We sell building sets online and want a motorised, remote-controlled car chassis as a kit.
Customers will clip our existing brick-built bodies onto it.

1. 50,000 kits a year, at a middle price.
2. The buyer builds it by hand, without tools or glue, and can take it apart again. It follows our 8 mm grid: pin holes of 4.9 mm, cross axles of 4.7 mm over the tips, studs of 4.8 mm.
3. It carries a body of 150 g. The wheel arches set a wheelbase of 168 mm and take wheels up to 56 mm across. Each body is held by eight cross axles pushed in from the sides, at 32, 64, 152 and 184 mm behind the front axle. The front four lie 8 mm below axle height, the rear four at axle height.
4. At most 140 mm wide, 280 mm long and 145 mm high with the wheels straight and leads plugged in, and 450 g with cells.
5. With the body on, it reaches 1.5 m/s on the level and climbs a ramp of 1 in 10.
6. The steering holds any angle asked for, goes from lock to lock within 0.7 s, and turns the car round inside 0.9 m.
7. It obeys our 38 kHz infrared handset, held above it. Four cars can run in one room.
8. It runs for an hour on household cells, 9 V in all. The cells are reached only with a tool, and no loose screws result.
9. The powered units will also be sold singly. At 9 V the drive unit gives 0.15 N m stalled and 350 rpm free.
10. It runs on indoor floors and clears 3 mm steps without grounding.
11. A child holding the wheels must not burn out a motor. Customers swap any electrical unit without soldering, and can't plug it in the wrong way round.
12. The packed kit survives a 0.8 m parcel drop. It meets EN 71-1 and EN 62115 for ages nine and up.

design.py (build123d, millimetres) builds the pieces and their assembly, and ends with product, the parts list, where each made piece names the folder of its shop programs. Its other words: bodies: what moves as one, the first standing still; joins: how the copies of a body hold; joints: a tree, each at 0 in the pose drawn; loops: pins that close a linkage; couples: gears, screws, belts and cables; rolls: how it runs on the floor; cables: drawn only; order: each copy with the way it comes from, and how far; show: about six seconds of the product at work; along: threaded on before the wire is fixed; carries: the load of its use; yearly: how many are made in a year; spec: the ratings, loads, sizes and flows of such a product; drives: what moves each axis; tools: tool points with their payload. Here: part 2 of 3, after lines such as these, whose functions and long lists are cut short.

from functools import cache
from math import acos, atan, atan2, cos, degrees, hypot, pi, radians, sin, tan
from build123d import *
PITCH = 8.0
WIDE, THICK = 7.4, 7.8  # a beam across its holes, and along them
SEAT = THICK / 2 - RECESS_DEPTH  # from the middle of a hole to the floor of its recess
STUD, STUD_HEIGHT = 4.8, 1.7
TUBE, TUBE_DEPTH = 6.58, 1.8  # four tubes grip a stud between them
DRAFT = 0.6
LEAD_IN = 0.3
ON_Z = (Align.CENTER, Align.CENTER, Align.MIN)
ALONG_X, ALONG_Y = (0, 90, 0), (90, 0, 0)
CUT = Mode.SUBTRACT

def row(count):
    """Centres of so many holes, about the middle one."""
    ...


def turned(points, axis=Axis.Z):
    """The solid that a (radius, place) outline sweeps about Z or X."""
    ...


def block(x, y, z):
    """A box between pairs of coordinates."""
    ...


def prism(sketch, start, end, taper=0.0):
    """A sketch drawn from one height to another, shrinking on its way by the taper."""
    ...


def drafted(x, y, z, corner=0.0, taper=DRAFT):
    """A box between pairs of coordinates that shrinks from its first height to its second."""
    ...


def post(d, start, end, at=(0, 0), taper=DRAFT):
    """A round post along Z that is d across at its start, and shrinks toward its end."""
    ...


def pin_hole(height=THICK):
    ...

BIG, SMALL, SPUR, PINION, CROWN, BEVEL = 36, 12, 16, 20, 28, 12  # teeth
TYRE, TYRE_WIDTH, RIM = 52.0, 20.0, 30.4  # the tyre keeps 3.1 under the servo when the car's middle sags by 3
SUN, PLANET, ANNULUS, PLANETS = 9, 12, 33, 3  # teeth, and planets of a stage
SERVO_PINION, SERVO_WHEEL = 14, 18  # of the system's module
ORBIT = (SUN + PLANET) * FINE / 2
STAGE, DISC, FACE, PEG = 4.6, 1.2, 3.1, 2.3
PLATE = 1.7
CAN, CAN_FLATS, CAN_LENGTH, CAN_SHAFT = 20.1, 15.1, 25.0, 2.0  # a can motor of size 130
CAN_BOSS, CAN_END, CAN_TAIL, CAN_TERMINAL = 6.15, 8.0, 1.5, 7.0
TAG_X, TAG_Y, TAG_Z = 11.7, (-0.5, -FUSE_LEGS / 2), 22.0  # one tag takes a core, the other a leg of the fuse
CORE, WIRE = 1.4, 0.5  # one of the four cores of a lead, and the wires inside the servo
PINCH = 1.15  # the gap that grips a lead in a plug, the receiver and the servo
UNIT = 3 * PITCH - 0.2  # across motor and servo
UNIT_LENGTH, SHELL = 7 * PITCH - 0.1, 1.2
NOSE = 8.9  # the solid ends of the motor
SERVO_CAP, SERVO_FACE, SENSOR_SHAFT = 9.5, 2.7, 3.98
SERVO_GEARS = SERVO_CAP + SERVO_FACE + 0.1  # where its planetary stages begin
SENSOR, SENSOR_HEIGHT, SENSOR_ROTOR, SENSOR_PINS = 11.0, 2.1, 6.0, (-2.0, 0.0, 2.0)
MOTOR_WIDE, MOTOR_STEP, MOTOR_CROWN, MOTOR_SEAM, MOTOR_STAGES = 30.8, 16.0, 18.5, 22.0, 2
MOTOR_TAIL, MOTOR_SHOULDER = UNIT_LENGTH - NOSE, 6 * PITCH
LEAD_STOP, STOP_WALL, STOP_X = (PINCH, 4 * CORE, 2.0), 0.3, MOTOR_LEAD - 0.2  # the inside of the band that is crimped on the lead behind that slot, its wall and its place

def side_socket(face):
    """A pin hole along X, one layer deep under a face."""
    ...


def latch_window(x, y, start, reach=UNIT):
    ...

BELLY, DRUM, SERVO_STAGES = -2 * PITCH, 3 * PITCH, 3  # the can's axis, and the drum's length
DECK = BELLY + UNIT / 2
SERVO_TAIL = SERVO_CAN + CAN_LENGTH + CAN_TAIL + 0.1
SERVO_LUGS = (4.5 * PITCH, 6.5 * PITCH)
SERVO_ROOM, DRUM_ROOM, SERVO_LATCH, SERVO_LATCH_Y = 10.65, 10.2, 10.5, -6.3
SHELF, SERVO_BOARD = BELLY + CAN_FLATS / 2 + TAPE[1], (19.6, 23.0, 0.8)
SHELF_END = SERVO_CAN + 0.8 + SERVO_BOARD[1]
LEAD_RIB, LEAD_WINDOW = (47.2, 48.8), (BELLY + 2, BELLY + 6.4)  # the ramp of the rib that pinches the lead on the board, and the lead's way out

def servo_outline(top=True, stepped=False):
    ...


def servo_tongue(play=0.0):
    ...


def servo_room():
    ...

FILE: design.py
def sensor_cheek(side):
    """One of two springy blades that grip the position sensor against turning, and let it follow its shaft."""
    grip, tip, top = SENSOR / 2 - 0.04, SERVO_GEARS + 0.1, SERVO_GEARS + SENSOR_HEIGHT
    section = [(grip - 0.1, DRUM - 1), (grip, top), (grip, tip + 0.6), (grip + LEAD_IN, tip), (grip + 1.1, tip), (grip + 1.25, DRUM - 1)]
    with BuildPart() as cheek:
        with BuildSketch(Plane.XZ):
            Polygon(*[(side * x, z) for x, z in section][::side], align=None)
        extrude(amount=SENSOR, both=True)
        add(drafted((-SENSOR, SENSOR), (-4.1, 4.1), (DRUM - 1, tip)), mode=Mode.INTERSECT)
    return cheek.part


def lead_rib():
    under = SHELF + SERVO_BOARD[2] + PINCH
    with BuildPart() as rib:
        with BuildSketch(Plane.YZ):
            Polygon((DECK - 0.7, LEAD_RIB[0]), (DECK - 0.7, SERVO_TAIL + 0.5), (under - 0.04, SERVO_TAIL + 0.5), (under + 0.03, LEAD_RIB[1]), align=None)
        extrude(amount=4 * CORE, both=True)
        add(drafted((-2 * CORE - 0.5, 2 * CORE + 0.5), (BELLY, 0), (SERVO_TAIL + 0.5, LEAD_RIB[0])), mode=Mode.INTERSECT)
    return rib.part


def make_servo_body():
    with BuildPart() as lug:
        with BuildSketch(Plane.YZ):
            Circle(WIDE / 2)
            Polygon((DECK - 0.5, -WIDE / 2 - 0.1), (0, -WIDE / 2), (0, WIDE / 2), (DECK - 0.5, WIDE / 2 + 0.1), align=None)
        extrude(amount=UNIT / 2)
        with BuildSketch():  # its inner face stands back by a recess's depth
            Polygon((0, -PITCH), (PITCH - SEAT - 0.05, -PITCH), (PITCH - SEAT + 0.15, PITCH), (0, PITCH), align=None)
        extrude(amount=PITCH, both=True, mode=CUT)
        add(side_socket(UNIT / 2), mode=CUT)
        mirror(about=Plane.YZ)
    with BuildPart() as drum:
        add(prism(servo_outline(stepped=True), SERVO_CAP, DRUM))
        with BuildSketch(Plane.YZ):
            Polygon((DECK, DRUM), (UNIT / 2 - 1.2, DRUM - 0.3), (UNIT / 2, DRUM - 1.2), (UNIT / 2, DRUM), align=None)
        extrude(amount=UNIT, both=True, mode=CUT)
    with BuildPart() as body:
        add(drum.part)
        add(prism(servo_outline(top=False), DRUM, UNIT_LENGTH))
        with Locations(*[(0, 0, z) for z in SERVO_LUGS]):
            add(lug.part)
        add(servo_room(), mode=CUT)
        add(servo_tongue(0.1), mode=CUT)
        for s in (-1, 1):
            add(latch_window(s * (SERVO_LATCH - 0.5), SERVO_LATCH_Y, SERVO_CAP), mode=CUT)
            # Seat and cheek of the position sensor, and a rib that keeps the can from turning
            add(drafted((s * 3.1, s * 4.3), (-2, 2), (DRUM - 1, SERVO_GEARS + SENSOR_HEIGHT + 0.1)))
            add(sensor_cheek(s))
            add(drafted((s * 2.9, s * 4.1), (BELLY - CAN_FLATS / 2 - 0.02, BELLY - 11), (SERVO_TAIL + 0.5, SERVO_TAIL - 12)))
        with Locations(*[Location((0, BELLY), angle) for angle in (-45, -135)]):  # keys of the ring gears
            add(drafted((CAN / 2 + 0.05, UNIT / 2 + 0.2), (-0.95, 0.95), (SERVO_TAIL + 0.5, SERVO_GEARS + 0.2)))
        add(lead_rib())
        add(block((-2 * CORE - 0.1, 2 * CORE + 0.1), LEAD_WINDOW, (SERVO_TAIL - 0.1, UNIT_LENGTH)), mode=CUT)  # the lead dives under the battery box
    return body.part


def bare_board(length, width, thickness, holes=()):
    with BuildPart() as board:
        with BuildSketch():
            RectangleRounded(length, width, 1)
            for x, y, d in holes:
                with Locations((x, y)):
                    Circle(d / 2, mode=CUT)
        extrude(amount=thickness)
    return board.part


CORES = [CORE * (k - 1.5) for k in range(4)]  # across a lead: 9 V, control 1, control 2, 0 V
# The pads of the lead, the can motor and the position sensor; the board's -Y is the servo's tail
SERVO_WIRES = {"J1": [(1.2 * x, -5.6) for x in CORES], "J2": [(s * CAN_TERMINAL, -8.6) for s in (-1, 1)], "J3": [(x, 8.6) for x in SENSOR_PINS]}
WIRE_HOLE, TAIL_HOLE, SCREW_HOLE = 0.8, 1.2, 2.2
SMALL_SCREW, SMALL_HEAD, SMALL_HOLE, SMALL_PILOT = 1.6, 3.2, 1.9, 1.3  # the screws that hold the boards
ENGAGED, PILOT_DEPTH = 3.3, 3.6


def make_servo_board():
    return bare_board(*SERVO_BOARD)


# ---------------------------------------------------------------- contact strips: width along X, length along Y
STRIP, LEAF, BEND = 0.3, 0.2, 3  # of blades and cell strips, and of a plug's contacts; the inner radius of a bend, in thicknesses
TAIL, TOOTH = (1.0, 1.3), (0.15, 0.45)
RIDGE, RIDGE_AT = (4.8, 12.8, 1.8), -PITCH / 2  # the keyed ridge of a socket
BLADE, CONTACT_FACE, CONTACT_Y = 2.2, 2.1, 3.0  # its four contacts: their width, and their outer faces and middles from the middle of the ridge
PLUG_HEIGHT, PLUG_WALL, PLUG_FLOOR, BOARD_BELOW, BOARD = 6.4, 1.15, 3.4, 4.0, 1.0
PLUG_LEAD = PLUG_FLOOR + CORE / 2
BRIDGE_START = 7.4  # from the middle between its two cells
FINGER, FORK, FORK_SLOT = 1.2, 1.2, 0.3  # the two legs of a plug's contact; the slot cuts through a core's insulation and grips its wire
FINGER_Y, FORK_Y = CONTACT_Y + (BLADE - FINGER) / 2, CORES[-1]
SOLDER_TAIL = [(-TAIL[0] / 2, -TAIL[1]), (TAIL[0] / 2, -TAIL[1]), (TAIL[0] / 2, 0), (-TAIL[0] / 2, 0)]


def fork(hand):
    """The flat part of a plug's contact beside its finger: the blade for the next plug, a shoulder under the plug's top, and the fork."""
    top = PLUG_HEIGHT + RIDGE[2]
    shoulder, root, throat, tip = top - PLUG_HEIGHT + PLUG_WALL, top - PLUG_LEAD - 0.55, top - PLUG_LEAD + 0.55, top - PLUG_FLOOR + 0.3
    tine = [(FORK / 2, shoulder), (FORK / 2, tip), (FORK / 2 - 0.15, tip), (FORK_SLOT / 2, throat), (FORK_SLOT / 2, root)]
    outline = [(CONTACT_Y - BLADE / 2, 0), (FINGER_Y, 0), (FINGER_Y, shoulder), *[(FORK_Y + u, v) for u, v in tine],
               *[(FORK_Y - u, v) for u, v in tine[::-1]], (CONTACT_Y - BLADE / 2, shoulder)]
    return [(hand * (y - FINGER_Y), v) for y, v in outline][::hand]


# Thickness, width, lengths of the flats, the angles between them, the flat that lies on z = 0, what else lies on that plane, and where the barbs begin.
# The crown of a plug's finger stands 0.28 into the socket's blade, which the ridge backs, and presses with 0.9 N.
FINGER_BENDS = ([5.3, 0.65, 0.39, 0.35], [15, -40, 65], 0)
STRIPS = {
    "socket_blade": (STRIP, BLADE, [BOARD_BELOW + RIDGE[2]], [], 0, SOLDER_TAIL, None),
    "plug_contact": (LEAF, FINGER, *FINGER_BENDS, fork(1), None),
    "mirrored_contact": (LEAF, FINGER, *FINGER_BENDS, fork(-1), None),
    "cell_bridge": (STRIP, 4.0, [0.9, 15.9], [-90], 1, None, 0.25),
    "cell_terminal": (STRIP, 4.0, [9.5], [], 0, SOLDER_TAIL, None),
}


def strip_line(thickness, flats, angles, base):
    """The middle of a strip in the YZ plane: the corners of its flats."""
    def walk(place, heading, legs):
        for angle, length in legs:
            radius, turn = (BEND + 0.5) * thickness * (1 if angle > 0 else -1), heading + radians(angle)
            place += Vector(sin(turn) - sin(heading), cos(heading) - cos(turn)) * radius
            heading = turn
            yield place
            place += Vector(cos(heading), sin(heading)) * length
            yield place
    start, end = Vector(0, thickness / 2), Vector(flats[base], thickness / 2)
    before = walk(start, pi, [(-a, f) for a, f in zip(angles[:base][::-1], flats[:base][::-1])])
    return [*list(before)[::-1], start, end, *walk(end, 0, zip(angles[base:], flats[base + 1:]))]


def strip(name):
    thickness, width, flats, angles, base, plate, barb = STRIPS[name]
    points = [Vector(0, p.X, p.Y) for p in strip_line(thickness, flats, angles, base)]
    with BuildPart() as contact:
        with BuildLine() as middle:
            for k in range(0, len(points), 2):
                Line(points[k], points[k + 1])
                if k + 2 < len(points):
                    TangentArc(points[k + 1], points[k + 2], tangent=points[k + 1] - points[k])
        path = middle.wire()
        with BuildSketch(Plane(points[0], x_dir=(1, 0, 0), z_dir=points[1] - points[0])):
            Rectangle(width, thickness)
        sweep(path=path)
        if plate:
            with BuildSketch():
                Polygon(*plate, align=None)
            extrude(amount=thickness, dir=(0, 0, 1))
        if barb:
            with BuildSketch(Plane(points[0], x_dir=(1, 0, 0), z_dir=Vector(1, 0, 0).cross(points[1] - points[0]))):
                Polygon((-width / 2, barb), (width / 2, barb), (width / 2 + TOOTH[0], barb + TOOTH[1]), (-width / 2 - TOOTH[0], barb + TOOTH[1]), align=None)
            extrude(amount=thickness / 2, both=True)
    return contact.part


def make_socket_blade():
    return strip("socket_blade")


def make_plug_contact():
    return strip("plug_contact")


def make_mirrored_contact():
    return strip("mirrored_contact")


def make_cell_bridge():
    return strip("cell_bridge")


def make_cell_terminal():
    return strip("cell_terminal")


SPRING, SPRING_WIRE, SPRING_COILS, SPRING_FREE, SPRING_FITTED = 4.0, 0.4, 3, 5.4, 3.4  # 2.2 to 4 N on cells of 43.5 to 44.5


def make_cell_spring():
    with BuildPart() as spring:
        Cylinder(SPRING / 2, SPRING_FITTED, align=ON_Z)
        Cylinder(SPRING / 2 - SPRING_WIRE, SPRING_FITTED, align=ON_Z, mode=CUT)
    return spring.part


# ---------------------------------------------------------------- sockets and plugs: the lead leaves toward -X
CONTACTS = [(sx, sy) for sx in (-1, 1) for sy in (-1, 1)]
PLUG, PLUG_NOSE, PLUG_PLAY = 2 * PITCH - 0.2, (5.5, 8.0), 0.08


def contact_slot(sx, sy, across, z, along=(CONTACT_Y - BLADE / 2, CONTACT_Y + BLADE / 2)):
    """A box at one contact, between pairs of distances from the middle of the ridge."""
    return block([RIDGE_AT + sx * x for x in across], [sy * y for y in along], z)


@cache
def stud():
    with BuildPart() as knob:
        Cylinder(STUD / 2, STUD_HEIGHT, align=ON_Z)
        fillet(knob.edges().sort_by(Axis.Z)[-1], LEAD_IN)
    return knob.part


@cache
def outlet(groove=1.4):
    """What stands on the face of a socket or on top of a plug: the ridge, with its bowed ends, and two studs."""
    with BuildPart() as top:
        with BuildSketch():
            with Locations((RIDGE_AT, 0)):
                Circle(RIDGE[1] / 2)
                Rectangle(RIDGE[0], 2 * RIDGE[1], mode=Mode.INTERSECT)
                fillet(vertices(), 0.6)
                RectangleRounded(groove, RIDGE[1] - 2.6, 0.4, mode=CUT)
        extrude(amount=RIDGE[2])
        with Locations((PITCH / 2, -PITCH / 2), (PITCH / 2, PITCH / 2)):
            add(stud())
    return top.part


def contact_seats(thickness, wall):
    """The recesses in which the ridge backs its four contacts, and the slits that grip them in the wall under it."""
    back, near, far = CONTACT_FACE - thickness, CONTACT_Y - BLADE / 2, CONTACT_Y + BLADE / 2
    recesses = [contact_slot(sx, sy, (back, RIDGE[0]), (0, RIDGE[2]), (near - 0.2, far + 0.2)) for sx, sy in CONTACTS]
    return recesses + [contact_slot(sx, sy, (back, CONTACT_FACE - 0.02), (-wall - 0.1, 0), (near + 0.02, far - 0.02)) for sx, sy in CONTACTS]


# The barbs that hold a plug's base: place along the lead, the body's half width there, length, and the height of their undersides
PLUG_BARBS = [(-PITCH / 2, PLUG / 2, 3.0, 3.2), (PITCH / 2, PLUG / 2, 3.0, 3.2), (-10.4, PLUG_NOSE[1] / 2 + 0.2, 1.2, PLUG_FLOOR - 1)]


def plug_plan(inset):
    with BuildSketch() as plan:
        Rectangle(PLUG - 2 * inset, PLUG - 2 * inset)
        with Locations((-PLUG / 2 - PLUG_NOSE[0] / 2 + inset, 0)):
            Rectangle(PLUG_NOSE[0], PLUG_NOSE[1] + 0.4 - 2 * inset)
    return plan.sketch


def plug_windows(side, depth, reach):
    return [block((x - length / 2 - 0.2, x + length / 2 + 0.2), (side * (half - depth), side * reach), (z - 0.1, z + 1.1)) for x, half, length, z in PLUG_BARBS]


def make_plug_body():
    ceiling = PLUG_HEIGHT - PLUG_WALL
    with BuildPart() as body:
        add(prism(plug_plan(0), 0, PLUG_HEIGHT, DRAFT))
        add(prism(plug_plan(PLUG_WALL), 0, ceiling, DRAFT), mode=CUT)
        add(post(1.8, ceiling + 0.1, PLUG_FLOOR + 0.2, (RIDGE_AT + 1, 0), 3))  # spreads the inner cores to their forks
        with Locations((0, 0, PLUG_HEIGHT)):
            add(outlet(groove=1.9))
            add(contact_seats(LEAF, PLUG_WALL), mode=CUT)
        for s in (-1, 1):
            add(plug_windows(s, PLUG_WALL + 0.2, PLUG), mode=CUT)
        add(block((-PLUG, -PLUG / 2 - PLUG_NOSE[0] + 1.2), (-2 * CORE - 0.2, 2 * CORE + 0.2), (0, PLUG_LEAD + PINCH / 2)), mode=CUT)
    return body.part


def make_plug_base():  # its top is the anvil that presses the cores into the forks
    side = PLUG / 2 - PLUG_WALL - PLUG_PLAY
    with BuildPart() as base:
        add(prism(plug_plan(PLUG_WALL + PLUG_PLAY), 0, PLUG_FLOOR, DRAFT))
        add(drafted((-PLUG / 2 - PLUG_NOSE[0], -PLUG / 2), (-2 * CORE - 0.1, 2 * CORE + 0.1), (0, PLUG_FLOOR)))
        add(block((0.1 - PLUG / 2 - PLUG_NOSE[0], 1.1 - PLUG / 2 - PLUG_NOSE[0]), (-2 * CORE, 2 * CORE), (PLUG_FLOOR, PLUG_LEAD - PINCH / 2)))  # pinches the lead
        for x, half, length, z in PLUG_BARBS:
            wall = half - PLUG_WALL - PLUG_PLAY
            section = [(wall - 1.2, z - 1), (wall - 0.1, z - 1), (wall - 0.1, z), (wall + 0.45, z), (wall + 0.45, z + 0.25), (wall - 0.2, z + 1), (wall - 1.1, z + 1)]
            for s in (-1, 1):
                with BuildSketch(Plane.YZ.offset(x)):
                    Polygon(*[(s * y, height) for y, height in section][::s], align=None)
                extrude(amount=length / 2, both=True)
        add(drafted((-side - 0.1, RIDGE_AT + RIDGE[0] / 2 + 0.15), (-PLUG, PLUG), (0, RIDGE[2] + 0.1), taper=0), mode=CUT)
        with BuildSketch():  # one stud is gripped, the other lies in a slot; both pockets are open where no wall would be left
            with Locations((PITCH / 2, -PITCH / 2)):
                Circle(STUD / 2 - 0.04)
            with Locations((PITCH / 2, PITCH / 2)):
                SlotCenterToCenter(0.3, STUD - 0.08, rotation=90)
            for s in (-1, 1):
                with Locations(Location((PITCH, s * PITCH / 2), 0), Location((PITCH / 2, s * PITCH), 90)):
                    Rectangle(PITCH, 3.2)
        extrude(amount=TUBE_DEPTH, mode=CUT)
        legs = (FORK_Y - FORK / 2 - 0.15, FINGER_Y + FINGER / 2 + 0.15)
        add([contact_slot(sx, sy, (CONTACT_FACE - 0.4, CONTACT_FACE + 0.8), (0, PLUG_FLOOR), legs) for sx, sy in CONTACTS], mode=CUT)
    return base.part


# ---------------------------------------------------------------- switches, shared by battery box and receiver: z = 0 is the board's top
KEY, LID = 6.8, 1.2  # the windows of button and slider, and the wall that they are in
THROW, PUSH = 3.2, 0.25
SWITCH, KNOB = (9.0, 8.0, 1.6), 1.3
TACT, STEM = (5.2, 5.2, 0.8), 1.5


def make_slide_switch():
    with BuildPart() as body:
        Box(*SWITCH, align=ON_Z)
        add(block((-(THROW + KNOB) / 2, (THROW + KNOB) / 2), (-KNOB / 2 - 0.05, KNOB / 2 + 0.05), (0.5, SWITCH[2])), mode=CUT)
    return body.part


def make_switch_knob():
    with BuildPart() as knob:
        add(block((-KNOB / 2, KNOB / 2), (-KNOB / 2, KNOB / 2), (0.55, SWITCH[2] + 1.2)))
    return knob.part


def make_slider():
    half, under = (KEY - THROW) / 2 - 0.2, BOARD_BELOW - LID
    with BuildPart() as slider:
        add(block((-half, half), (-KEY / 2 - 0.9, KEY / 2 + 0.9), (SWITCH[2] + 0.1, under - 0.1)))
        add(block((-half, half), (0.15 - KEY / 2, KEY / 2 - 0.15), (under - 0.1, BOARD_BELOW)))
        with Locations(*[(x, 0, BOARD_BELOW) for x in (-1.1, 0, 1.1)]):
            Cylinder(0.45, KEY - 0.4, rotation=ALONG_Y)
        add(block((-KNOB / 2 - 0.08, KNOB / 2 + 0.08), (-KNOB / 2 - 0.08, KNOB / 2 + 0.08), (0, SWITCH[2] + 1.4)), mode=CUT)
    return slider.part


def make_push_switch():
    with BuildPart() as body:
        Box(*TACT, align=ON_Z)
        add(post(2.06, 0.6 - PUSH, TACT[2], taper=0), mode=CUT)
    return body.part


def make_plunger():
    with BuildPart() as plunger:
        add(post(2, 0.6, STEM, taper=0))
    return plunger.part


def make_button():
    under = BOARD_BELOW - LID - 0.3  # its flange stands clear of the lid, so that no tolerance holds the switch down
    with BuildPart() as button:
        add(drafted((0.15 - KEY / 2, KEY / 2 - 0.15), (0.15 - KEY / 2, KEY / 2 - 0.15), (under - 0.1, BOARD_BELOW + 0.6), 0.9))
        fillet(button.faces().sort_by(Axis.Z)[-1].edges(), 0.4)
        add(drafted((-KEY / 2 - 0.8, KEY / 2 + 0.8), (-KEY / 2 - 0.8, KEY / 2 + 0.8), (under, STEM), 1, 0))
    return button.part


LAMP = (1.4, 3.2)


def make_lamp_window():
    under = BOARD_BELOW - LID
    with BuildPart() as window:
        add(block((-LAMP[0] / 2, LAMP[0] / 2), (-LAMP[1] / 2, LAMP[1] / 2), (under, BOARD_BELOW - 0.15)))
        add(block((-LAMP[0] / 2 - 0.5, LAMP[0] / 2 + 0.5), (-LAMP[1] / 2 - 1, LAMP[1] / 2 + 1), (under - 1.1, under)))
        for s in (-1, 1):  # legs that stand over the board, so that it can't be pushed in
            add(block((-LAMP[0] / 2 - 0.5, LAMP[0] / 2 + 0.5), (s * LAMP[1] / 2, s * (LAMP[1] / 2 + 1)), (0.15, under - 1.1)))
    return window.part


# ---------------------------------------------------------------- battery box: long side along X, z = 0 at its underside
BOX, BOX_SEAM, BOX_WALL = (8 * PITCH - 0.2, 4 * PITCH - 0.2, 38.4), 35.2, 1.1
FLOOR = TUBE_DEPTH + 1.1
BOX_BOARD = (60.6, 26.0, BOARD)
BOX_BOARD_Z = BOX[2] - BOARD_BELOW - BOARD
OUTLET_X, SLIDER_X, BUTTON_X, LAMP_X = -2 * PITCH, PITCH / 2, 2 * PITCH, 3 * PITCH
CELL, CELL_LENGTH = 10.3, 44.3  # size AAA
BAY, BAY_WALL = (CELL_LENGTH + SPRING_FITTED) / 2 + STRIP, 1.6  # half the room for its length
BOARD_LUG = 6 - BOARD - ENGAGED
CELL_ROW, CELL_NEAR, CELL_FAR = 9.2, 3.65, 8.95
# (y, z) of the cells in the order of the current; the plus end of the first looks to -X
CELLS = [(y, FLOOR + 5.4 + k * CELL_ROW) for y, k in ((-CELL_FAR, 2), (-CELL_NEAR, 1), (-CELL_FAR, 0), (CELL_NEAR, 0), (CELL_FAR, 1), (CELL_NEAR, 2))]
BOX_DECK = CELLS[0][1] + 5.3
SHELL_SCREWS = [(27.8, -PITCH / 2), (-27.8, PITCH / 2)]
# These M2 screws are captive: their thread is run through a tapped hole in the shell, and their neck then slides in it. Their heads lie above the studs
SHELL_SCREW, SHELL_THREAD, SHELL_NECK, SHELL_HEAD = (2.0, 8.0), 3.0, 1.5, (3.5, 1.3)
SHELL_SEAT, SHELL_BOSS = STUD_HEIGHT + SHELL_HEAD[1] + 0.3, (5.8, 4.4)
INSERT, INSERT_AT = (3.0, 4.0), 11.6  # heat-set insert M2 x 4, and the top of its lug
DECK_WINDOW = ((-BAY - 0.2, -16.4), (-4.6, 5.9))  # room for the solder joints of the blades, and the way in for the minus terminal's spring
BOARD_SCREWS = [(27.6, 4.5), (-27.6, -4.5)]
CARRIER_GATE = (-BAY - BAY_WALL / 2, 0)  # the board has a hole for its stub
TERMINALS = [(-BAY + STRIP / 2, CELLS[k][0]) for k in (0, -1)]  # plus and minus


def blade_holes(place):
    """Where the tails of a socket's four blades meet the board."""
    return [tuple((place * Pos(RIDGE_AT + sx * (CONTACT_FACE - STRIP / 2), sy * CONTACT_Y)).position)[:2] for sx, sy in CONTACTS]


def bridge_place(k):
    """The bridge that joins the minus end of cell k to the plus end of the next."""
    side = 1 if k % 2 == 0 else -1
    minus, plus = (Vector(side * BAY, *CELLS[n]) for n in (k, k + 1))
    way, normal = (minus - plus).normalized(), Vector(-side, 0, 0)
    return Plane((minus + plus) / 2 - way * BRIDGE_START, x_dir=way.cross(normal), z_dir=normal).location


def bridge_slot(k):
    """The slit that grips a bridge's tab."""
    half, y = STRIPS["cell_bridge"][1] / 2 - 0.02, -BEND * STRIP
    return block((-half, half), (y - STRIP + 0.02, y - 0.02), (0, -BAY_WALL - 0.5)).moved(bridge_place(k))


def bridge_relief(k):
    """The room of its bend: a groove in the end wall that runs out to the side."""
    half = STRIPS["cell_bridge"][1] / 2
    bend = block((-half, half), (-BEND * STRIP - 0.1, 0), (0, 0.1)).moved(bridge_place(k)).bounding_box()
    end, side = (1 if k % 2 == 0 else -1), (1 if CELLS[k + 1][0] > 0 else -1)
    start, edge = bend.min.Y if side > 0 else bend.max.Y, side * BOX[1] / 2
    with BuildSketch() as groove:
        Polygon((end * BAY, start), (end * (BAY + 0.55), start), (end * (BAY + 0.75), edge), (end * BAY, edge), align=None)
    return prism(groove.sketch, bend.min.Z, bend.max.Z)


def deck_openings(top):
    """The slot of the plus terminal, and the window."""
    y, z = TERMINALS[0][1], (BOX_DECK - 0.1, top)
    return [block((-BAY - 0.2, 1 - BAY), (y - 2.1, y + 2.1), z), block(*DECK_WINDOW, z)]


def boss_notch(x, y, bottom):
    """The room under a lug for the shell's boss."""
    side = 1 if x > 0 else -1
    return block((side * (BAY - 0.1), side * BOX[0] / 2), (y - SHELL_BOSS[0] / 2, y + SHELL_BOSS[0] / 2), (bottom, SHELL_BOSS[1]))


def underside(length, width):
    """The room under a floor, between the tubes that grip studs."""
    with BuildPart() as room:
        Box((length - 1) * PITCH + STUD - 0.08, (width - 1) * PITCH + STUD - 0.08, TUBE_DEPTH, align=ON_Z)
        with Locations(*[(x, y) for x in row(length - 1) for y in row(width - 1)]):
            Cylinder(TUBE / 2, TUBE_DEPTH, align=ON_Z, mode=CUT)
            Cylinder(STUD / 2 - 0.1, TUBE_DEPTH, align=ON_Z)
    return room.part


def plan(size, inset=0.0):
    return (inset - size[0] / 2, size[0] / 2 - inset), (inset - size[1] / 2, size[1] / 2 - inset)


def make_box_shell():
    with BuildPart() as shell:
        add(drafted(*plan(BOX), (BOX_SEAM, 0), 0.6, 0.55))
        add(drafted(*plan(BOX, BOX_WALL), (BOX_SEAM, FLOOR), 0.5, 0.55), mode=CUT)
        for x in (-2 * PITCH, 2 * PITCH):  # ribs that keep the outer cells in their places
            add([drafted((x - 0.6, x + 0.6), (s * (CELL_FAR + CELL / 2 + 0.02), s * (BOX[1] / 2 - 0.8)), (FLOOR - 0.1, CELLS[1][1] + 3), taper=0.5) for s in (-1, 1)])
        add(underside(8, 4), mode=CUT)
        for at in SHELL_SCREWS:
            add(post(SHELL_BOSS[0], FLOOR - 0.1, SHELL_BOSS[1], at))
            add([post(SHELL_HEAD[0] + 0.3, TUBE_DEPTH, SHELL_SEAT, at, 0), post(SHELL_SCREW[0], SHELL_SEAT, SHELL_BOSS[1], at, 0)], mode=CUT)
    return shell.part


def make_box_lid():
    top, under, board = BOX[2], BOX[2] - LID, BOX[2] - BOARD_BELOW
    studs = [(x, s * 1.5 * PITCH, top) for x in row(8) for s in (-1, 1)] + [(3.5 * PITCH, s * PITCH / 2, top) for s in (-1, 1)]
    with BuildPart() as lid:
        add(drafted(*plan(BOX), (BOX_SEAM, top), 0.6))
        add(drafted(*plan(BOX, 2.3), (BOX_SEAM, under)), mode=CUT)
        for s in (-1, 1):  # lips that set it in the shell
            add(block((-26, 26), (s * (BOX[1] / 2 - 2.3), s * (BOX[1] / 2 - BOX_WALL - 0.1)), (BOX_SEAM - 1.2, BOX_SEAM)))
        add(drafted((-6.5, 25.2), (-7.6, 7.6), (top, top - 0.15), 0.8, 0), mode=CUT)
        with Locations(*studs):
            add(stud())
        for x, y, _ in studs[:-2]:
            add(post(2.4, under, top + 0.4, (x, y)), mode=CUT)
        for at in BOARD_SCREWS:
            add(post(4.4, under + 0.1, board, at))
            add(post(SMALL_PILOT, board, board + PILOT_DEPTH, at, 0), mode=CUT)
        with Locations((OUTLET_X, 0, top)):
            add(outlet())
            add(contact_seats(STRIP, LID), mode=CUT)
        add(drafted((SLIDER_X - KEY / 2, SLIDER_X + KEY / 2), (-KEY / 2, KEY / 2), (under, top), taper=0), mode=CUT)
        add(drafted((BUTTON_X - KEY / 2, BUTTON_X + KEY / 2), (-KEY / 2, KEY / 2), (under, top), 1, 0), mode=CUT)
        add(block((LAMP_X - LAMP[0] / 2 + 0.02, LAMP_X + LAMP[0] / 2 - 0.02), (0.02 - LAMP[1] / 2, LAMP[1] / 2 - 0.02), (under, top)), mode=CUT)
    return lid.part


def web_line():
    """(y, z) up the wall between the two stacks of cells."""
    y, rows = (CELL_FAR - CELL_NEAR) / 2, [CELLS[k][1] for k in (2, 1, 0)]
    return [(-y, FLOOR), (-y, rows[0] + 1.7), (y, rows[1] - 1.7), (y, rows[1] + 1.7), (-y, rows[2] - 1.7), (-y, BOX_DECK + 0.5)]


def make_cell_carrier():
    half, end, lean = BOX[1] / 2 - BOX_WALL - 0.5, BAY + BAY_WALL, 0.15
    with BuildPart() as carrier:
        with BuildSketch(Plane.YZ):
            Polygon(*[(y + 0.5 + (k in (1, 4)) * 0.1, z - (k in (1, 2)) * 0.25 + (k in (3, 4)) * 0.25) for k, (y, z) in enumerate(web_line())],
                    *[(y - 0.5 - (k in (2, 3)) * 0.1, z + (k in (1, 2)) * 0.25 - (k in (3, 4)) * 0.25) for k, (y, z) in enumerate(web_line())][::-1], align=None)
            Polygon((0, BOX_DECK - 0.1), (10, BOX_DECK), (10, BOX_DECK + 1.05), (0, BOX_DECK + 1.15), (-10, BOX_DECK + 1.05), (-10, BOX_DECK), align=None)
        extrude(amount=BAY + 0.5, both=True)
        for s in (-1, 1):
            with BuildSketch(Plane.XY.offset(FLOOR)):
                Polygon((s * BAY, 0), (s * (BAY + lean), half), (s * end, half), (s * end, -half), (s * (BAY + lean), -half), align=None)
            extrude(amount=BOX_BOARD_Z - FLOOR, dir=(0, 0, 1))
        with BuildSketch(Plane.YZ):
            Polygon((0, FLOOR), (half, FLOOR + lean), (half, BOX_BOARD_Z - lean), (0, BOX_BOARD_Z), (-half, BOX_BOARD_Z - lean), (-half, FLOOR + lean), align=None)
        extrude(amount=end, both=True, mode=Mode.INTERSECT)
        lugs = [(at, 2.5, (SHELL_BOSS[1], INSERT_AT), SCREW_HOLE) for at in SHELL_SCREWS]
        for (x, y), r, z, hole in lugs + [(at, 2.1, (BOX_BOARD_Z - BOARD_LUG, BOX_BOARD_Z), SMALL_HOLE) for at in BOARD_SCREWS]:
            s = 1 if x > 0 else -1
            with BuildSketch(Plane.XY.offset(z[0])):
                with Locations((x, y)):
                    Circle(r)
                Polygon((s * (end - 0.2), y - r - 0.1), (x, y - r), (x, y + r), (s * (end - 0.2), y + r + 0.1), align=None)
                with Locations((x, y)):
                    Circle(hole / 2, mode=CUT)
            extrude(amount=z[1] - z[0], dir=(0, 0, 1))
        add(block((BAY - 2.8, BAY), (-4, 0), (FLOOR, CELLS[2][1] + 2.3)), mode=CUT)  # the lowest bridge crosses the wall
        add([room(k) for k in range(len(CELLS) - 1) for room in (bridge_slot, bridge_relief)], mode=CUT)
        for at in SHELL_SCREWS:
            add([post(INSERT[0], INSERT_AT, INSERT_AT - INSERT[1], at, 0), boss_notch(*at, FLOOR)], mode=CUT)
        add(deck_openings(BOX_BOARD_Z), mode=CUT)
    return carrier.part


def make_box_board():
    return bare_board(*BOX_BOARD, [(x, y, TAIL_HOLE) for x, y in blade_holes(Pos(OUTLET_X, 0)) + TERMINALS] + [(x, y, SCREW_HOLE) for x, y in (*BOARD_SCREWS, CARRIER_GATE)])


def make_cell():
    with BuildPart() as cell:
        add(turned([(0, 0), (CELL / 2 - 0.4, 0), (CELL / 2, 0.5), (CELL / 2, 42.6), (CELL / 2 - 0.4, 43.1), (1.85, 43.1), (1.85, CELL_LENGTH), (0, CELL_LENGTH)]))
    return cell.part


def screw(*outline):
    """A pan-head screw under the face that it bears on, with a cross recess."""
    top = outline[-1][1]
    with BuildPart() as part:
        add(turned(outline))
        for x, y in ((0.6 * top, 0.25), (0.25, 0.6 * top)):
            add(block((-x, x), (-y, y), (top - 0.95, top)), mode=CUT)
    return part.part


def small_screw(length):
    r, head = SMALL_SCREW / 2, SMALL_HEAD / 2
    return screw((0, -length), (r - 0.15, -length), (r, 0.15 - length), (r, 0), (head, 0), (head, 0.7), (head - 0.5, 1.2), (0, 1.2))


def make_board_screw():
    return small_screw(6)


def make_receiver_screw():
    return small_screw(16)


def make_shell_screw():
    r, length, neck, head, top = SHELL_SCREW[0] / 2, SHELL_SCREW[1], SHELL_NECK / 2, SHELL_HEAD[0] / 2, SHELL_HEAD[1]
    return screw((0, -length), (neck, -length), (r, r - neck - length), (r, SHELL_THREAD - length), (neck, SHELL_THREAD - length),
                 (neck, 0), (head, 0), (head, top - 0.5), (head - 0.5, top), (0, top))


def make_insert():
    with BuildPart() as insert:
        add(post(INSERT[0], 0, -INSERT[1], taper=0))
        add(post(SHELL_SCREW[0], 0, -INSERT[1], taper=0), mode=CUT)
    return insert.part


# ---------------------------------------------------------------- receiver: z = 0 at its underside, pin holes on the -Y side
RECEIVER, RECEIVER_SEAM, RECEIVER_HOLES = (4 * PITCH - 0.2, 4 * PITCH - 0.2, 20.0), 9.6, 5.8
RECEIVER_BOARD = (28.8, 28.8, BOARD)
RECEIVER_BOARD_Z = RECEIVER[2] - BOARD_BELOW - BOARD
RECEIVER_SCREWS = [(-12.0, -12.0), (0, PITCH)]
RECEIVER_OUTLETS = [Location((x, PITCH - 1), -90) for x in (-PITCH, PITCH)]
RECEIVER_LEAD_Y = 2.0
RECEIVER_WIRES = [(9.0, RECEIVER_LEAD_Y + 1.5 * y) for y in CORES]
CHANNEL_AT = (9.4, -7.6)
BULK_LEADS = [(-0.5 + x, -10.0) for x in (-1.25, 1.25)]  # plus and minus of the bulk capacitor, 6.3 x 11, which hangs under the board between the pin holes
# The infrared window is shut in on the seam, in the wall that looks up in this car; the sensor hangs under the board's edge and looks out through it
DOME, DOME_HEIGHT, DOME_FLANGE, DOME_WALL = 9.6, 7.0, (10.7, 0.9), 1.1
DOME_PLACE, SENSOR_AT = Plane((0, RECEIVER[1] / 2, RECEIVER_SEAM), x_dir=(1, 0, 0), z_dir=(0, 1, 0)).location, (0, 12.1)
SENSOR_LEADS, LEAD_HOLE = (-2.54, 0, 2.54), 0.9
RECEIVER_LEAD = RECEIVER_SEAM - PINCH / 2
RECEIVER_SEAT = RECEIVER_BOARD_Z + BOARD + ENGAGED - 16  # of its screws


def dome_seat():
    return post(DOME + 0.1, 0.5, -SHELL - 0.5, taper=0).moved(DOME_PLACE)

def make_receiver_base():
    side = RECEIVER[1] / 2
    with BuildPart() as base:
        add(drafted(*plan(RECEIVER), (RECEIVER_SEAM, 0), 0.3))
        add(drafted(*plan(RECEIVER, SHELL), (RECEIVER_SEAM, FLOOR), 0.3), mode=CUT)
        add(underside(4, 4), mode=CUT)
        for x in (-PITCH, PITCH):
            add(drafted((x - 3.7, x + 3.7), (0.5 - side, 0.9 - side + 2 * SEAT), (FLOOR - 0.1, RECEIVER_SEAM - 0.1)))
        add(drafted((0.5 - side, RECEIVER_SCREWS[0][0]), (0.5 - side, RECEIVER_SCREWS[0][1] + 1), (FLOOR - 0.1, RECEIVER_SEAM - 0.1)))  # ties a post to the corner
        for at in RECEIVER_SCREWS:
            add([post(4.8, FLOOR - 0.1, RECEIVER_BOARD_Z, at), post(5.6, FLOOR - 0.1, RECEIVER_SEAT + 1.1, at)])
            add(post(SMALL_HOLE + 0.3, 0, RECEIVER_BOARD_Z, at), mode=CUT)
            add(post(SMALL_HEAD + 0.3, 0, RECEIVER_SEAT, at, 0), mode=CUT)
        with Locations(*[(x, THICK / 2 - side, RECEIVER_HOLES) for x in (-PITCH, PITCH)]):
            add(pin_hole(), rotation=ALONG_Y, mode=CUT)
        add(block((side - 2, side + 1), (RECEIVER_LEAD_Y - 2 * CORE - 0.2, RECEIVER_LEAD_Y + 2 * CORE + 0.2), (RECEIVER_SEAM - PINCH, RECEIVER_SEAM)), mode=CUT)
        add(dome_seat(), mode=CUT)
    return base.part


def make_receiver_cover():
    top, under, board = RECEIVER[2], RECEIVER[2] - LID, RECEIVER[2] - BOARD_BELOW
    with BuildPart() as cover:
        add(drafted(*plan(RECEIVER), (RECEIVER_SEAM, top), 0.3))
        add(drafted(*plan(RECEIVER, SHELL), (RECEIVER_SEAM, under), 0.3), mode=CUT)
        for x, y in RECEIVER_SCREWS:
            add(post(4.4, under + 0.1, board, (x, y)))
            add(post(SMALL_PILOT, board, board + PILOT_DEPTH, (x, y), 0), mode=CUT)
        with Locations(*[Pos(0, 0, top) * place for place in RECEIVER_OUTLETS]):
            add(outlet())
            add(contact_seats(STRIP, LID), mode=CUT)
        with Locations(CHANNEL_AT):
            add(block((-KEY / 2, KEY / 2), (-KEY / 2, KEY / 2), (under, top)), mode=CUT)
        add(dome_seat(), mode=CUT)
    return cover.part


def make_receiver_dome():  # z = 0 is the outside of the receiver's wall
    r, bore, rim, groove = DOME / 2, DOME / 2 - DOME_WALL, DOME_FLANGE[0] / 2, -SHELL - 0.1
    foot, top, centre = groove - DOME_FLANGE[1], DOME_FLANGE[1], DOME_HEIGHT - r
    with BuildPart() as dome:
        with BuildSketch(Plane.XZ):
            with BuildLine():
                Polyline((r, centre), (r + 0.02, top), (rim, top), (rim, 0), (r, 0), (r, groove), (rim, groove), (rim, foot), (bore + 0.1, foot), (bore, centre))
                RadiusArc((bore, centre), (0, centre + bore), -bore)
                Line((0, centre + bore), (0, DOME_HEIGHT))
                RadiusArc((0, DOME_HEIGHT), (r, centre), r)
            make_face()
        revolve(axis=Axis.Z)
    return dome.part


def make_infrared_sensor():  # it hangs under z = 0, with its lens toward +Y
    lens = RECEIVER_SEAM - RECEIVER_BOARD_Z
    with BuildPart() as sensor:
        add(block((-2.5, 2.5), (-1.4, 1.4), (lens - 2.5, lens + 4.45)))
        with Locations((0, 1.4, lens)):
            Sphere(2, arc_size1=0, rotation=(-90, 0, 0), align=ON_Z)
        with Locations(*[(x, 0, -0.1) for x in SENSOR_LEADS]):
            Box(0.5, 0.4, 3.8)
    return sensor.part


def make_receiver_board():
    blades = [(x, y, TAIL_HOLE) for place in RECEIVER_OUTLETS for x, y in blade_holes(place)]
    blades += [(SENSOR_AT[0] + x, SENSOR_AT[1], LEAD_HOLE) for x in SENSOR_LEADS]
    return bare_board(*RECEIVER_BOARD, blades + [(x, y, WIRE_HOLE) for x, y in RECEIVER_WIRES + BULK_LEADS] + [(x, y, SCREW_HOLE) for x, y in RECEIVER_SCREWS])


# ---------------------------------------------------------------- building instructions: x across, y from the front axle to the tail
X, Y, Z = Vector(1, 0, 0), Vector(0, 1, 0), Vector(0, 0, 1)
SIDES = {"left": 1, "right": -1}  # of the car, which faces -y
FRAME_X, KINGPIN_X, RAIL_X, OUTER_X, WING_X, WHEEL_X = 16, 32, 24, 32, 40, 52
GEAR_Y, SERVO_Y, TIE_Y, BOX_Y = 16, 28, 72, 100
RACK_Y = GEAR_Y + 0.3  # the rack has 0.6 of play to each side, and the links draw it back
UPRIGHT_Y, MOTOR_Y, REAR_Y, STAND_Y = 128, 148, 168, 208
MOTOR_LEVEL, COUNTER_LEVEL = 6, 3
STEER = 90  # degrees of the servo to each side
STAGE_RATIO = 1 + ANNULUS / SUN

places, bodies, joins, joints, couples, loops, order = {}, {"chassis": []}, [], [], [], [], []
building = [order]


def level(n):
    return TYRE / 2 + (n - 1) * PITCH


def at(x, y, n, along=X, holes=None):
    """A place on the grid: the piece's X lies along, and its Z along holes."""
    return Plane((x, y, level(n)), x_dir=along, z_dir=holes or (X if abs(along.Z) > 0.5 else Z)).location


def step(copies, way=None):
    """One step of the order; way is a move out of the place, or several."""
    if isinstance(way, list):
        building[-1].append({"put": copies, "path": [list(move) for move in way]})
    else:
        building[-1].append({"put": copies, **({"from": list(way.normalized()), "travel": way.length} if way else {})})


def lay(piece, place, body=None, **held):
    """A new copy of a piece, with the copies that it snaps, presses or is soldered to."""
    places.setdefault(piece, []).append(place)
    copy = f"{piece}-{len(places[piece])}"
    if body:
        bodies.setdefault(body, []).append(copy)
    join(copy, **held)
    return copy


def join(copy, **held):
    joins.extend([copy, other, how] for how, others in held.items() for other in ([others] if isinstance(others, str) else others))


def put(piece, place, way=None, body=None, **held):
    copy = lay(piece, place, body, **held)
    step([copy], way)
    return copy


class Aside:
    """What is put inside this block is built aside, as a group."""

    def __init__(self, name):
        self.name, self.copy, self.steps = name, "@" + name, []

    def __enter__(self):
        building.append(self.steps)
        return self.copy

    def __exit__(self, *_):
        building.pop()
        order.append({"group": self.name, "steps": self.steps})


def hinge(name, point, axis, on="chassis", **more):
    joints.append({"name": name, "type": "hinge", "on": on, "moves": name, "at": list(point), "axis": list(axis), **more})


def slide(name, point, axis, travel, **more):
    joints.append({"name": name, "type": "slide", "on": "chassis", "moves": name, "at": list(point), "axis": list(axis), "range": travel, **more})


def gear(follows, drive, ratio, *between, **more):
    couples.append({"follows": follows, "drive": drive, "ratio": ratio, "between": list(between), **more})


def way_of(place, x=0, y=0, z=0):
    return (place * Pos(x, y, z)).position - place.position


def planetary(unit, start, output, first, stages, turn):
    """Lays the stages of a gearbox and its can motor along Y; first is the carrier of the output. Gives (carrier, ring, planets) of each stage, and the can's group."""
    laid, carrier, body = [], first, output
    for k in range(stages):
        here = start * Pos(0, 0, k * STAGE)
        ring, planets = lay("Ring gear", here), []
        for n in range(PLANETS):
            name, centre = f"{unit} planet {k + 1}{'abc'[n]}", here * Rot(0, 0, turn + 360 * n / PLANETS) * Pos(ORBIT, 0, DISC + 0.1)
            planets.append(lay("Planet", centre * Rot(0, 0, 180 / PLANET - turn * ANNULUS / PLANET), name))
            hinge(name, centre.position, Y, on=body)
            gear(name, body, -ANNULUS / PLANET, planets[-1], ring, planet=True)
        laid.append((carrier, ring, planets))
        turn, inner = turn * STAGE_RATIO % 360, f"{unit} carrier {k + 2}" if k + 1 < stages else f"{unit} rotor"
        if k + 1 < stages:
            carrier = lay("Planet carrier", here * Pos(0, 0, STAGE) * Rot(0, 0, turn), inner)
        else:
            face = here * Pos(0, 0, STAGE + PLATE)
            with Aside(f"{unit} can") as group:
                can, armature = lay(f"{unit.title()} can", face), lay(f"{unit.title()} armature", face, inner)
                step([can, armature])
                put("Motor plate", here * Pos(0, 0, STAGE), -Y * 10)
                carrier = put("Motor pinion", here * Pos(0, 0, STAGE - FACE - 0.2) * Rot(0, 0, turn), -Y * 10, inner, press=armature)
                if unit == "motor":
                    put("Resettable fuse", face * Pos(TAG_X, 0, TAG_Z), X * 15, solder=can)
                else:
                    tape = put("Insulating tape", face * Pos(0, CAN_FLATS / 2, 1.5), Z * 15, glue=can)
                    put("Servo board", SERVO_BOARD_PLACE, Z * 15, glue=tape)
        hinge(inner, here.position, Y)
        gear(inner, body, STAGE_RATIO, carrier, planets[0], planet=True)
        body = inner
    return laid, group, [can, armature]


def blades(place, housing):
    """Presses the four blades into the socket whose face is at place. They are soldered from beneath once the board is on their tails."""
    feet = [Plane((RIDGE_AT + sx * (CONTACT_FACE - STRIP), sy * CONTACT_Y, -BOARD_BELOW), x_dir=(0, sx, 0), z_dir=(sx, 0, 0)).location for sx, sy in CONTACTS]
    laid = [lay("Socket blade", place * foot, press=housing) for foot in feet]
    step(laid, way_of(place, z=10))
    return laid


def stack(stages, can):
    """Builds a gearbox up from its output: each set of planets goes onto its pegs, and the next sun between them."""
    for carrier, ring, planets in stages:
        for copies in ([carrier], [ring], planets):
            step(copies, Y * 35)
    step([can], Y * 35)


def slide_switch(name, piece, place, board):
    """A switch on a board, with its slider at the -X end."""
    thrown, up = place * Pos(-THROW / 2, 0, 0), way_of(place, z=10)
    body, knob = lay(piece, place, solder=board), lay(piece + " knob", thrown, name)
    step([body, knob], up)
    put("Slider", thrown, up, name)
    slide(name, place.position, way_of(place, x=1), [0, THROW], holds_by=[knob, body])


# The drive motor
MOTOR = Plane((0, MOTOR_Y, level(MOTOR_LEVEL)), x_dir=X, z_dir=Y).location
motor_output = lay("Output carrier", MOTOR * Pos(0, 0, NOSE), "motor output")
hinge("motor output", MOTOR.position, Y)
motor_stages, motor_rotor, drive_motor = planetary("motor", MOTOR * Pos(0, 0, NOSE), "motor output", motor_output, MOTOR_STAGES, 0)
with Aside("drive motor") as motor:
    motor_nose = put("Motor nose", MOTOR)
    stack(motor_stages, motor_rotor)
    put("Lead stop", MOTOR * Pos(STOP_X, 0, MOTOR_TAIL - LEAD_STOP[2]), X * 15)
    motor_body = put("Motor body", MOTOR, Y * 35, snap=motor_nose)

# The servo
SERVO = Plane((0, SERVO_Y, level(2)), x_dir=-X, z_dir=Y).location
SERVO_BOARD_PLACE = SERVO * Plane((0, SHELF, SHELF_END - SERVO_BOARD[1] / 2), x_dir=X, z_dir=Y).location
SERVO_GEARBOX = SERVO * Pos(0, BELLY, SERVO_GEARS)
servo_carrier = lay("Servo carrier", SERVO_GEARBOX * Rot(0, 0, 90), "servo carrier 1")
hinge("steering", SERVO.position, Y, range=[-STEER, STEER])
hinge("servo carrier 1", SERVO_GEARBOX.position, Y)
servo_wheel = lay("Servo wheel", SERVO, "steering")
gear("servo carrier 1", "steering", -SERVO_WHEEL / SERVO_PINION, servo_carrier, servo_wheel)
servo_stages, servo_rotor, servo_motor = planetary("servo", SERVO_GEARBOX, "servo carrier 1", servo_carrier, SERVO_STAGES, 90)
with Aside("servo") as servo:  # built and wired in the open on its cap; the body goes over it last
    servo_cap = put("Servo cap", SERVO)
    step([servo_wheel], Y * 20)
    step([lay("Position sensor", SERVO * Pos(0, 0, SERVO_GEARS)), lay("Position sensor rotor", SERVO * Pos(0, 0, SERVO_GEARS), "steering")], Y * 20)
    stack(servo_stages, servo_rotor)
    servo_body = put("Servo body", SERVO, Y * 55, snap=servo_cap)

# The battery box
CASE = Pos(0, BOX_Y, level(0) + THICK / 2)
ON_BOARD, BOX_OUTLET = CASE * Pos(0, 0, BOX_BOARD_Z + BOARD), CASE * Pos(OUTLET_X, 0, BOX[2])


def cell_place(k, start):
    """A place on the axis of cell k, so far from the strip at its minus end, with Z toward its plus end."""
    plus = X * (1 if k % 2 else -1)
    return CASE * Plane(Vector(0, *CELLS[k]) + plus * (STRIP - BAY + start), z_dir=plus).location


def sprung(k, piece, place, **held):
    """A strip with the spring of cell k soldered to it."""
    with Aside(f"contact {k + 1}") as group:
        contact = put(piece, CASE * place, **held)
        put("Cell spring", cell_place(k, 0), way_of(place, z=10), solder=contact)
    return group


with Aside("box lid") as lid:
    box_lid = put("Box lid", CASE)
    put("Lamp window", ON_BOARD * Pos(LAMP_X, 0, 0), -Z * 10, press=box_lid)
    box_blades = blades(BOX_OUTLET, box_lid)
with Aside("box top") as box_top:
    box_board = put("Box board", CASE * Pos(0, 0, BOX_BOARD_Z), solder=box_blades)
    plus_place, minus_place = (Plane((x - STRIP / 2, y, BOX_BOARD_Z), x_dir=-Y, z_dir=X).location for x, y in TERMINALS)
    put("Cell terminal", CASE * plus_place, -Z * 10, solder=box_board)
    step([sprung(len(CELLS) - 1, "Cell terminal", minus_place, solder=box_board)], -Z * 10)
    slide_switch("direction switch", "Reversing switch", ON_BOARD * Pos(SLIDER_X, 0, 0), box_board)
    push_switch, plunger = lay("Power switch", ON_BOARD * Pos(BUTTON_X, 0, 0), solder=box_board), lay("Power switch plunger", ON_BOARD * Pos(BUTTON_X, 0, 0), "power button")
    step([push_switch, plunger], Z * 10)
    put("Button", ON_BOARD * Pos(BUTTON_X, 0, 0), Z * 10, "power button")
    slide("power button", (ON_BOARD * Pos(BUTTON_X, 0, 0)).position, -Z, [0, PUSH], holds_by=[plunger, push_switch])
    step([lid], Z * 15)
with Aside("battery box") as battery_box:
    carrier = put("Cell carrier", CASE)
    step([lay("Insert", CASE * Pos(x, y, INSERT_AT), press=carrier) for x, y in SHELL_SCREWS], Z * 30)
    for k in range(len(CELLS) - 1):
        out = way_of(bridge_place(k), z=2.2)
        step([sprung(k, "Cell bridge", bridge_place(k), press=carrier)], [out, -Z * 8 if k == 2 else Y * (20 if k > 2 else -20)])
    step([box_top], Z * 15)
    step([lay("Board screw", CASE * Pos(x, y, BOX_BOARD_Z - BOARD_LUG) * Rot(180, 0, 0)) for x, y in BOARD_SCREWS], -Z * 40)
    for k, (y, _) in sorted(enumerate(CELLS), key=lambda cell: abs(cell[1][0])):
        put("Cell", cell_place(k, SPRING_FITTED), Y * (25 if y > 0 else -25))
    box_shell = put("Box shell", CASE, -Z * 40)
    step([lay("Shell screw", CASE * Pos(x, y, SHELL_SEAT) * Rot(180, 0, 0)) for x, y in SHELL_SCREWS], -Z * 15)

# The receiver, on the motor's rear lugs
LUG_Y = STAND_Y - PITCH
EAR = Plane((0, LUG_Y - RECEIVER_HOLES, level(MOTOR_LEVEL + 3.5)), x_dir=-X, z_dir=Y).location
EAR_OUTLETS = [EAR * Pos(0, 0, RECEIVER[2]) * place for place in RECEIVER_OUTLETS]
with Aside("receiver cover") as cover:
    receiver_cover = put("Receiver cover", EAR)
    receiver_blades = [blade for place in EAR_OUTLETS for blade in blades(place, receiver_cover)]
with Aside("receiver") as receiver:
    receiver_board = put("Receiver board", EAR * Pos(0, 0, RECEIVER_BOARD_Z), solder=receiver_blades)
    slide_switch("channel switch", "Channel switch", EAR * Pos(*CHANNEL_AT, RECEIVER_BOARD_Z + BOARD) * Rot(0, 0, 90), receiver_board)
    put("Infrared sensor", EAR * Pos(*SENSOR_AT, RECEIVER_BOARD_Z), -Y * 15, solder=receiver_board)
    put("Infrared window", EAR * DOME_PLACE, Z * 15)
    step([cover], Y * 20)
    receiver_base = put("Receiver base", EAR, -Y * 20)
    step([lay("Receiver screw", EAR * Pos(x, y, RECEIVER_SEAT) * Rot(180, 0, 0)) for x, y in RECEIVER_SCREWS], -Y * 25)

# The three plugs
plugs = []
for name, place, socket in zip(("supply", "motor", "servo"), (BOX_OUTLET, *EAR_OUTLETS), (box_lid, receiver_cover, receiver_cover)):
    up = way_of(place, z=12)
    with Aside(f"{name} plug") as plug:
        plug_body = put("Plug body", place)
        tops = {(sx, sy): Plane((RIDGE_AT + sx * (CONTACT_FACE - LEAF), sy * FINGER_Y, PLUG_HEIGHT + RIDGE[2]), x_dir=(0, -sx, 0), z_dir=(sx, 0, 0)).location for sx, sy in CONTACTS}
        step([lay("Plug contact" if sx != sy else "Plug contact, mirrored", place * top, press=plug_body) for (sx, sy), top in tops.items()], -up)
        put("Plug base", place, -up, snap=plug_body, press=socket)
    plugs.append((plug, up))

# The rear axle and its gears; each shaft is turned so that its teeth meet the gaps of the one before
COUNTER_TURN = 180 / SMALL
PINION_TURN = 180 / SPUR - COUNTER_TURN
CROWN_TURN = 180 / CROWN - PINION_TURN * PINION / CROWN
AXLE_CASE = at(0, REAR_Y, 1) * Rot(CROWN_TURN, 0, 0) * Rot(0, 90, 0)


def on_shaft(y, n, turn=0.0, wheel=False):
    """A place on a shaft that lies along the car, for an axle or bush, or for a wheel."""
    return at(0, y, n) * Rot(0, turn, 0) * (Rot(-90, 0, 0) if wheel else Rot(0, 0, 90))


def on_axle(x, wheel=False):
    return AXLE_CASE * Pos(0, 0, x) * (Rot(0 if x >= 0 else 180, 0, 0) if wheel else Rot(0, 90, 0))


with Aside("differential") as differential:
    case = put("Differential case", AXLE_CASE, body="rear axle")
    idler = put("Bevel gear 12", AXLE_CASE * Rot(-90, 0, 0) * Rot(0, 0, 180 / BEVEL), [way_of(AXLE_CASE, y=-4.2), way_of(AXLE_CASE, x=25)], "differential planet")
    side_gears = {side: put("Bevel gear 12", AXLE_CASE * Rot(90 - s * 90, 0, 0), [way_of(AXLE_CASE, y=-2.55), way_of(AXLE_CASE, x=25)], f"{side} rear wheel") for side, s in SIDES.items()}
with Aside("rear end") as rear_end:
    rear_frame = put("Frame", at(0, REAR_Y, 1))
    pinion_axle = put("Pinion axle", on_shaft(UPRIGHT_Y + 1.5 * PITCH, 1, PINION_TURN), [Y * 24.2, Z * 15], "pinion shaft")
    pinion = put("Gear 20", on_shaft(MOTOR_Y + PITCH / 2, 1, PINION_TURN, True), [Y * 9, Z * 25], "pinion shaft", press=pinion_axle)
    step([differential], [Y * 3, Z * 30])
    half_shafts = {side: put("Axle 4, grey", on_axle(s * 2.5 * PITCH), X * s * 35, f"{side} rear wheel", press=side_gears[side]) for side, s in SIDES.items()}
    low_spur = put("Gear 16", on_shaft(UPRIGHT_Y + PITCH, 1, PINION_TURN, True), -Y * 20, "pinion shaft", press=pinion_axle)
    corner_pins = []
    for s in SIDES.values():
        corner_pins.append(put("Long pin", at(s * FRAME_X, REAR_Y - 3 * PITCH, 1.5, Z), Z * 15, snap=rear_frame))
        pin = put("Pin", at(s * FRAME_X, REAR_Y - PITCH, 1.5, Z), Z * 15, snap=rear_frame)
        put("Beam 7, grey", at(s * FRAME_X, REAR_Y, 2, Y), Z * 25, snap=[corner_pins[-1], pin])
    put("I-beam", at(0, REAR_Y - 2 * PITCH, COUNTER_LEVEL), Z * 20, snap=corner_pins)
    stand = {}
    for s in SIDES.values():  # the motor's stand
        spacer = put("Double connector", at(s * PITCH, LUG_Y, 0.5, X * s, Y), Y * 15)
        long_pin = put("Long pin", at(s * PITCH, LUG_Y + PITCH / 2, 1, -Y), Y * 25, snap=[spacer, rear_frame])
        pin = put("Pin", at(s * PITCH, LUG_Y + PITCH / 2, 0, Y), Y * 15, snap=spacer)
        stand[s] = put("Beam 7, black", at(s * PITCH, STAND_Y, 3, Z, Y), Y * 15, snap=[long_pin, pin])
    with Aside("mounted motor") as mounted_motor:
        step([motor])
        ear_pins = []
        for s in SIDES.values():
            hanger = put("Eye pin", at(s * PITCH, LUG_Y, MOTOR_LEVEL - 2, Z, Y), -Z * 15, snap=motor_body)
            for n, holder in ((MOTOR_LEVEL - 2, hanger), (MOTOR_LEVEL, motor_body)):
                put("Pin", at(s * PITCH, LUG_Y + PITCH / 2, n, Y), Y * 15, snap=[holder, stand[s]])
            ear_pins.append(put("Pin", at(s * PITCH, LUG_Y, MOTOR_LEVEL + 1.5, Z, Y), Z * 15, snap=motor_body))
    step([mounted_motor], [-Y * 9, Z * 40])
    motor_axle = put("Axle 4, black", on_shaft(UPRIGHT_Y + 1.5 * PITCH, MOTOR_LEVEL), -Y * 15, "motor output", press=motor_output)
    big_gear = put("Gear 36", on_shaft(MOTOR_Y - PITCH / 2, MOTOR_LEVEL, wheel=True), -Y * 30, "motor output", press=motor_axle)
    put("Bush", on_shaft(UPRIGHT_Y + PITCH, MOTOR_LEVEL), -Y * 20, "motor output", press=motor_axle)
    counter_axle = put("Axle 5", on_shaft(UPRIGHT_Y + 2 * PITCH, COUNTER_LEVEL, COUNTER_TURN), -Y * 40, "countershaft")
    put("Bush", on_shaft(UPRIGHT_Y + 4 * PITCH, COUNTER_LEVEL, COUNTER_TURN), [Y * 30, Y * 30], "countershaft", press=counter_axle)
    small_gear = put("Gear 12", on_shaft(MOTOR_Y - PITCH / 2, COUNTER_LEVEL, COUNTER_TURN, True), -Y * 30, "countershaft", press=counter_axle)
    high_spur = put("Gear 16", on_shaft(UPRIGHT_Y + PITCH, COUNTER_LEVEL, COUNTER_TURN, True), -Y * 20, "countershaft", press=counter_axle)
    upright = put("Beam 9, grey", at(0, UPRIGHT_Y, COUNTER_LEVEL, Z, Y), -Y * 15)  # two pins tie it to the triangles
    pin = put("Axle pin", at(0, UPRIGHT_Y - PITCH / 2, 2, Y), -Y * 15, snap=upright)
    foot_pin = put("Pin", at(0, UPRIGHT_Y - PITCH / 2, 0, Y), -Y * 15, snap=upright)
    triangles = [put("Triangle", at(0, UPRIGHT_Y - PITCH + dy, 0, X, -Y), -Y * 15, press=pin) for dy in (THICK / 4, -THICK / 4)]
    join(foot_pin, press=triangles[0], snap=triangles[1])
    ties = {}
    for s in SIDES.values():  # what ties the upper and the lower rear rails together
        hub = put("Hub", at(s * FRAME_X, UPRIGHT_Y, 0, -Y, -X), [Y * 8.2, X * s * 20], press=triangles)
        upper = put("Short connector", at(s * FRAME_X, UPRIGHT_Y, 1, Y, X), [Z * 8.2, X * s * 20], press=hub)
        pin = put("Axle pin", at(s * FRAME_X, REAR_Y + 3 * PITCH, 0.5, Z), -Z * 15, snap=rear_frame)
        ties[s] = hub, upper, put("Short connector", at(s * FRAME_X, REAR_Y + 3 * PITCH, 0, -Y, X), -Z * 15, press=pin)
    step([receiver], Z * 15)
    join(receiver_base, snap=ear_pins)
hinge("rear axle", AXLE_CASE.position, X)
hinge("pinion shaft", on_shaft(UPRIGHT_Y, 1).position, Y)
hinge("countershaft", on_shaft(UPRIGHT_Y, COUNTER_LEVEL).position, Y)
hinge("differential planet", AXLE_CASE.position, way_of(AXLE_CASE, y=1), on="rear axle")
gear("pinion shaft", "rear axle", -CROWN / PINION, pinion, case)
gear("countershaft", "pinion shaft", -1, high_spur, low_spur)
gear("motor output", "countershaft", -SMALL / BIG, big_gear, small_gear)
gear("differential planet", "left rear wheel", -1, idler, side_gears["left"])
gear("right rear wheel", "differential planet", 1, side_gears["right"], idler)
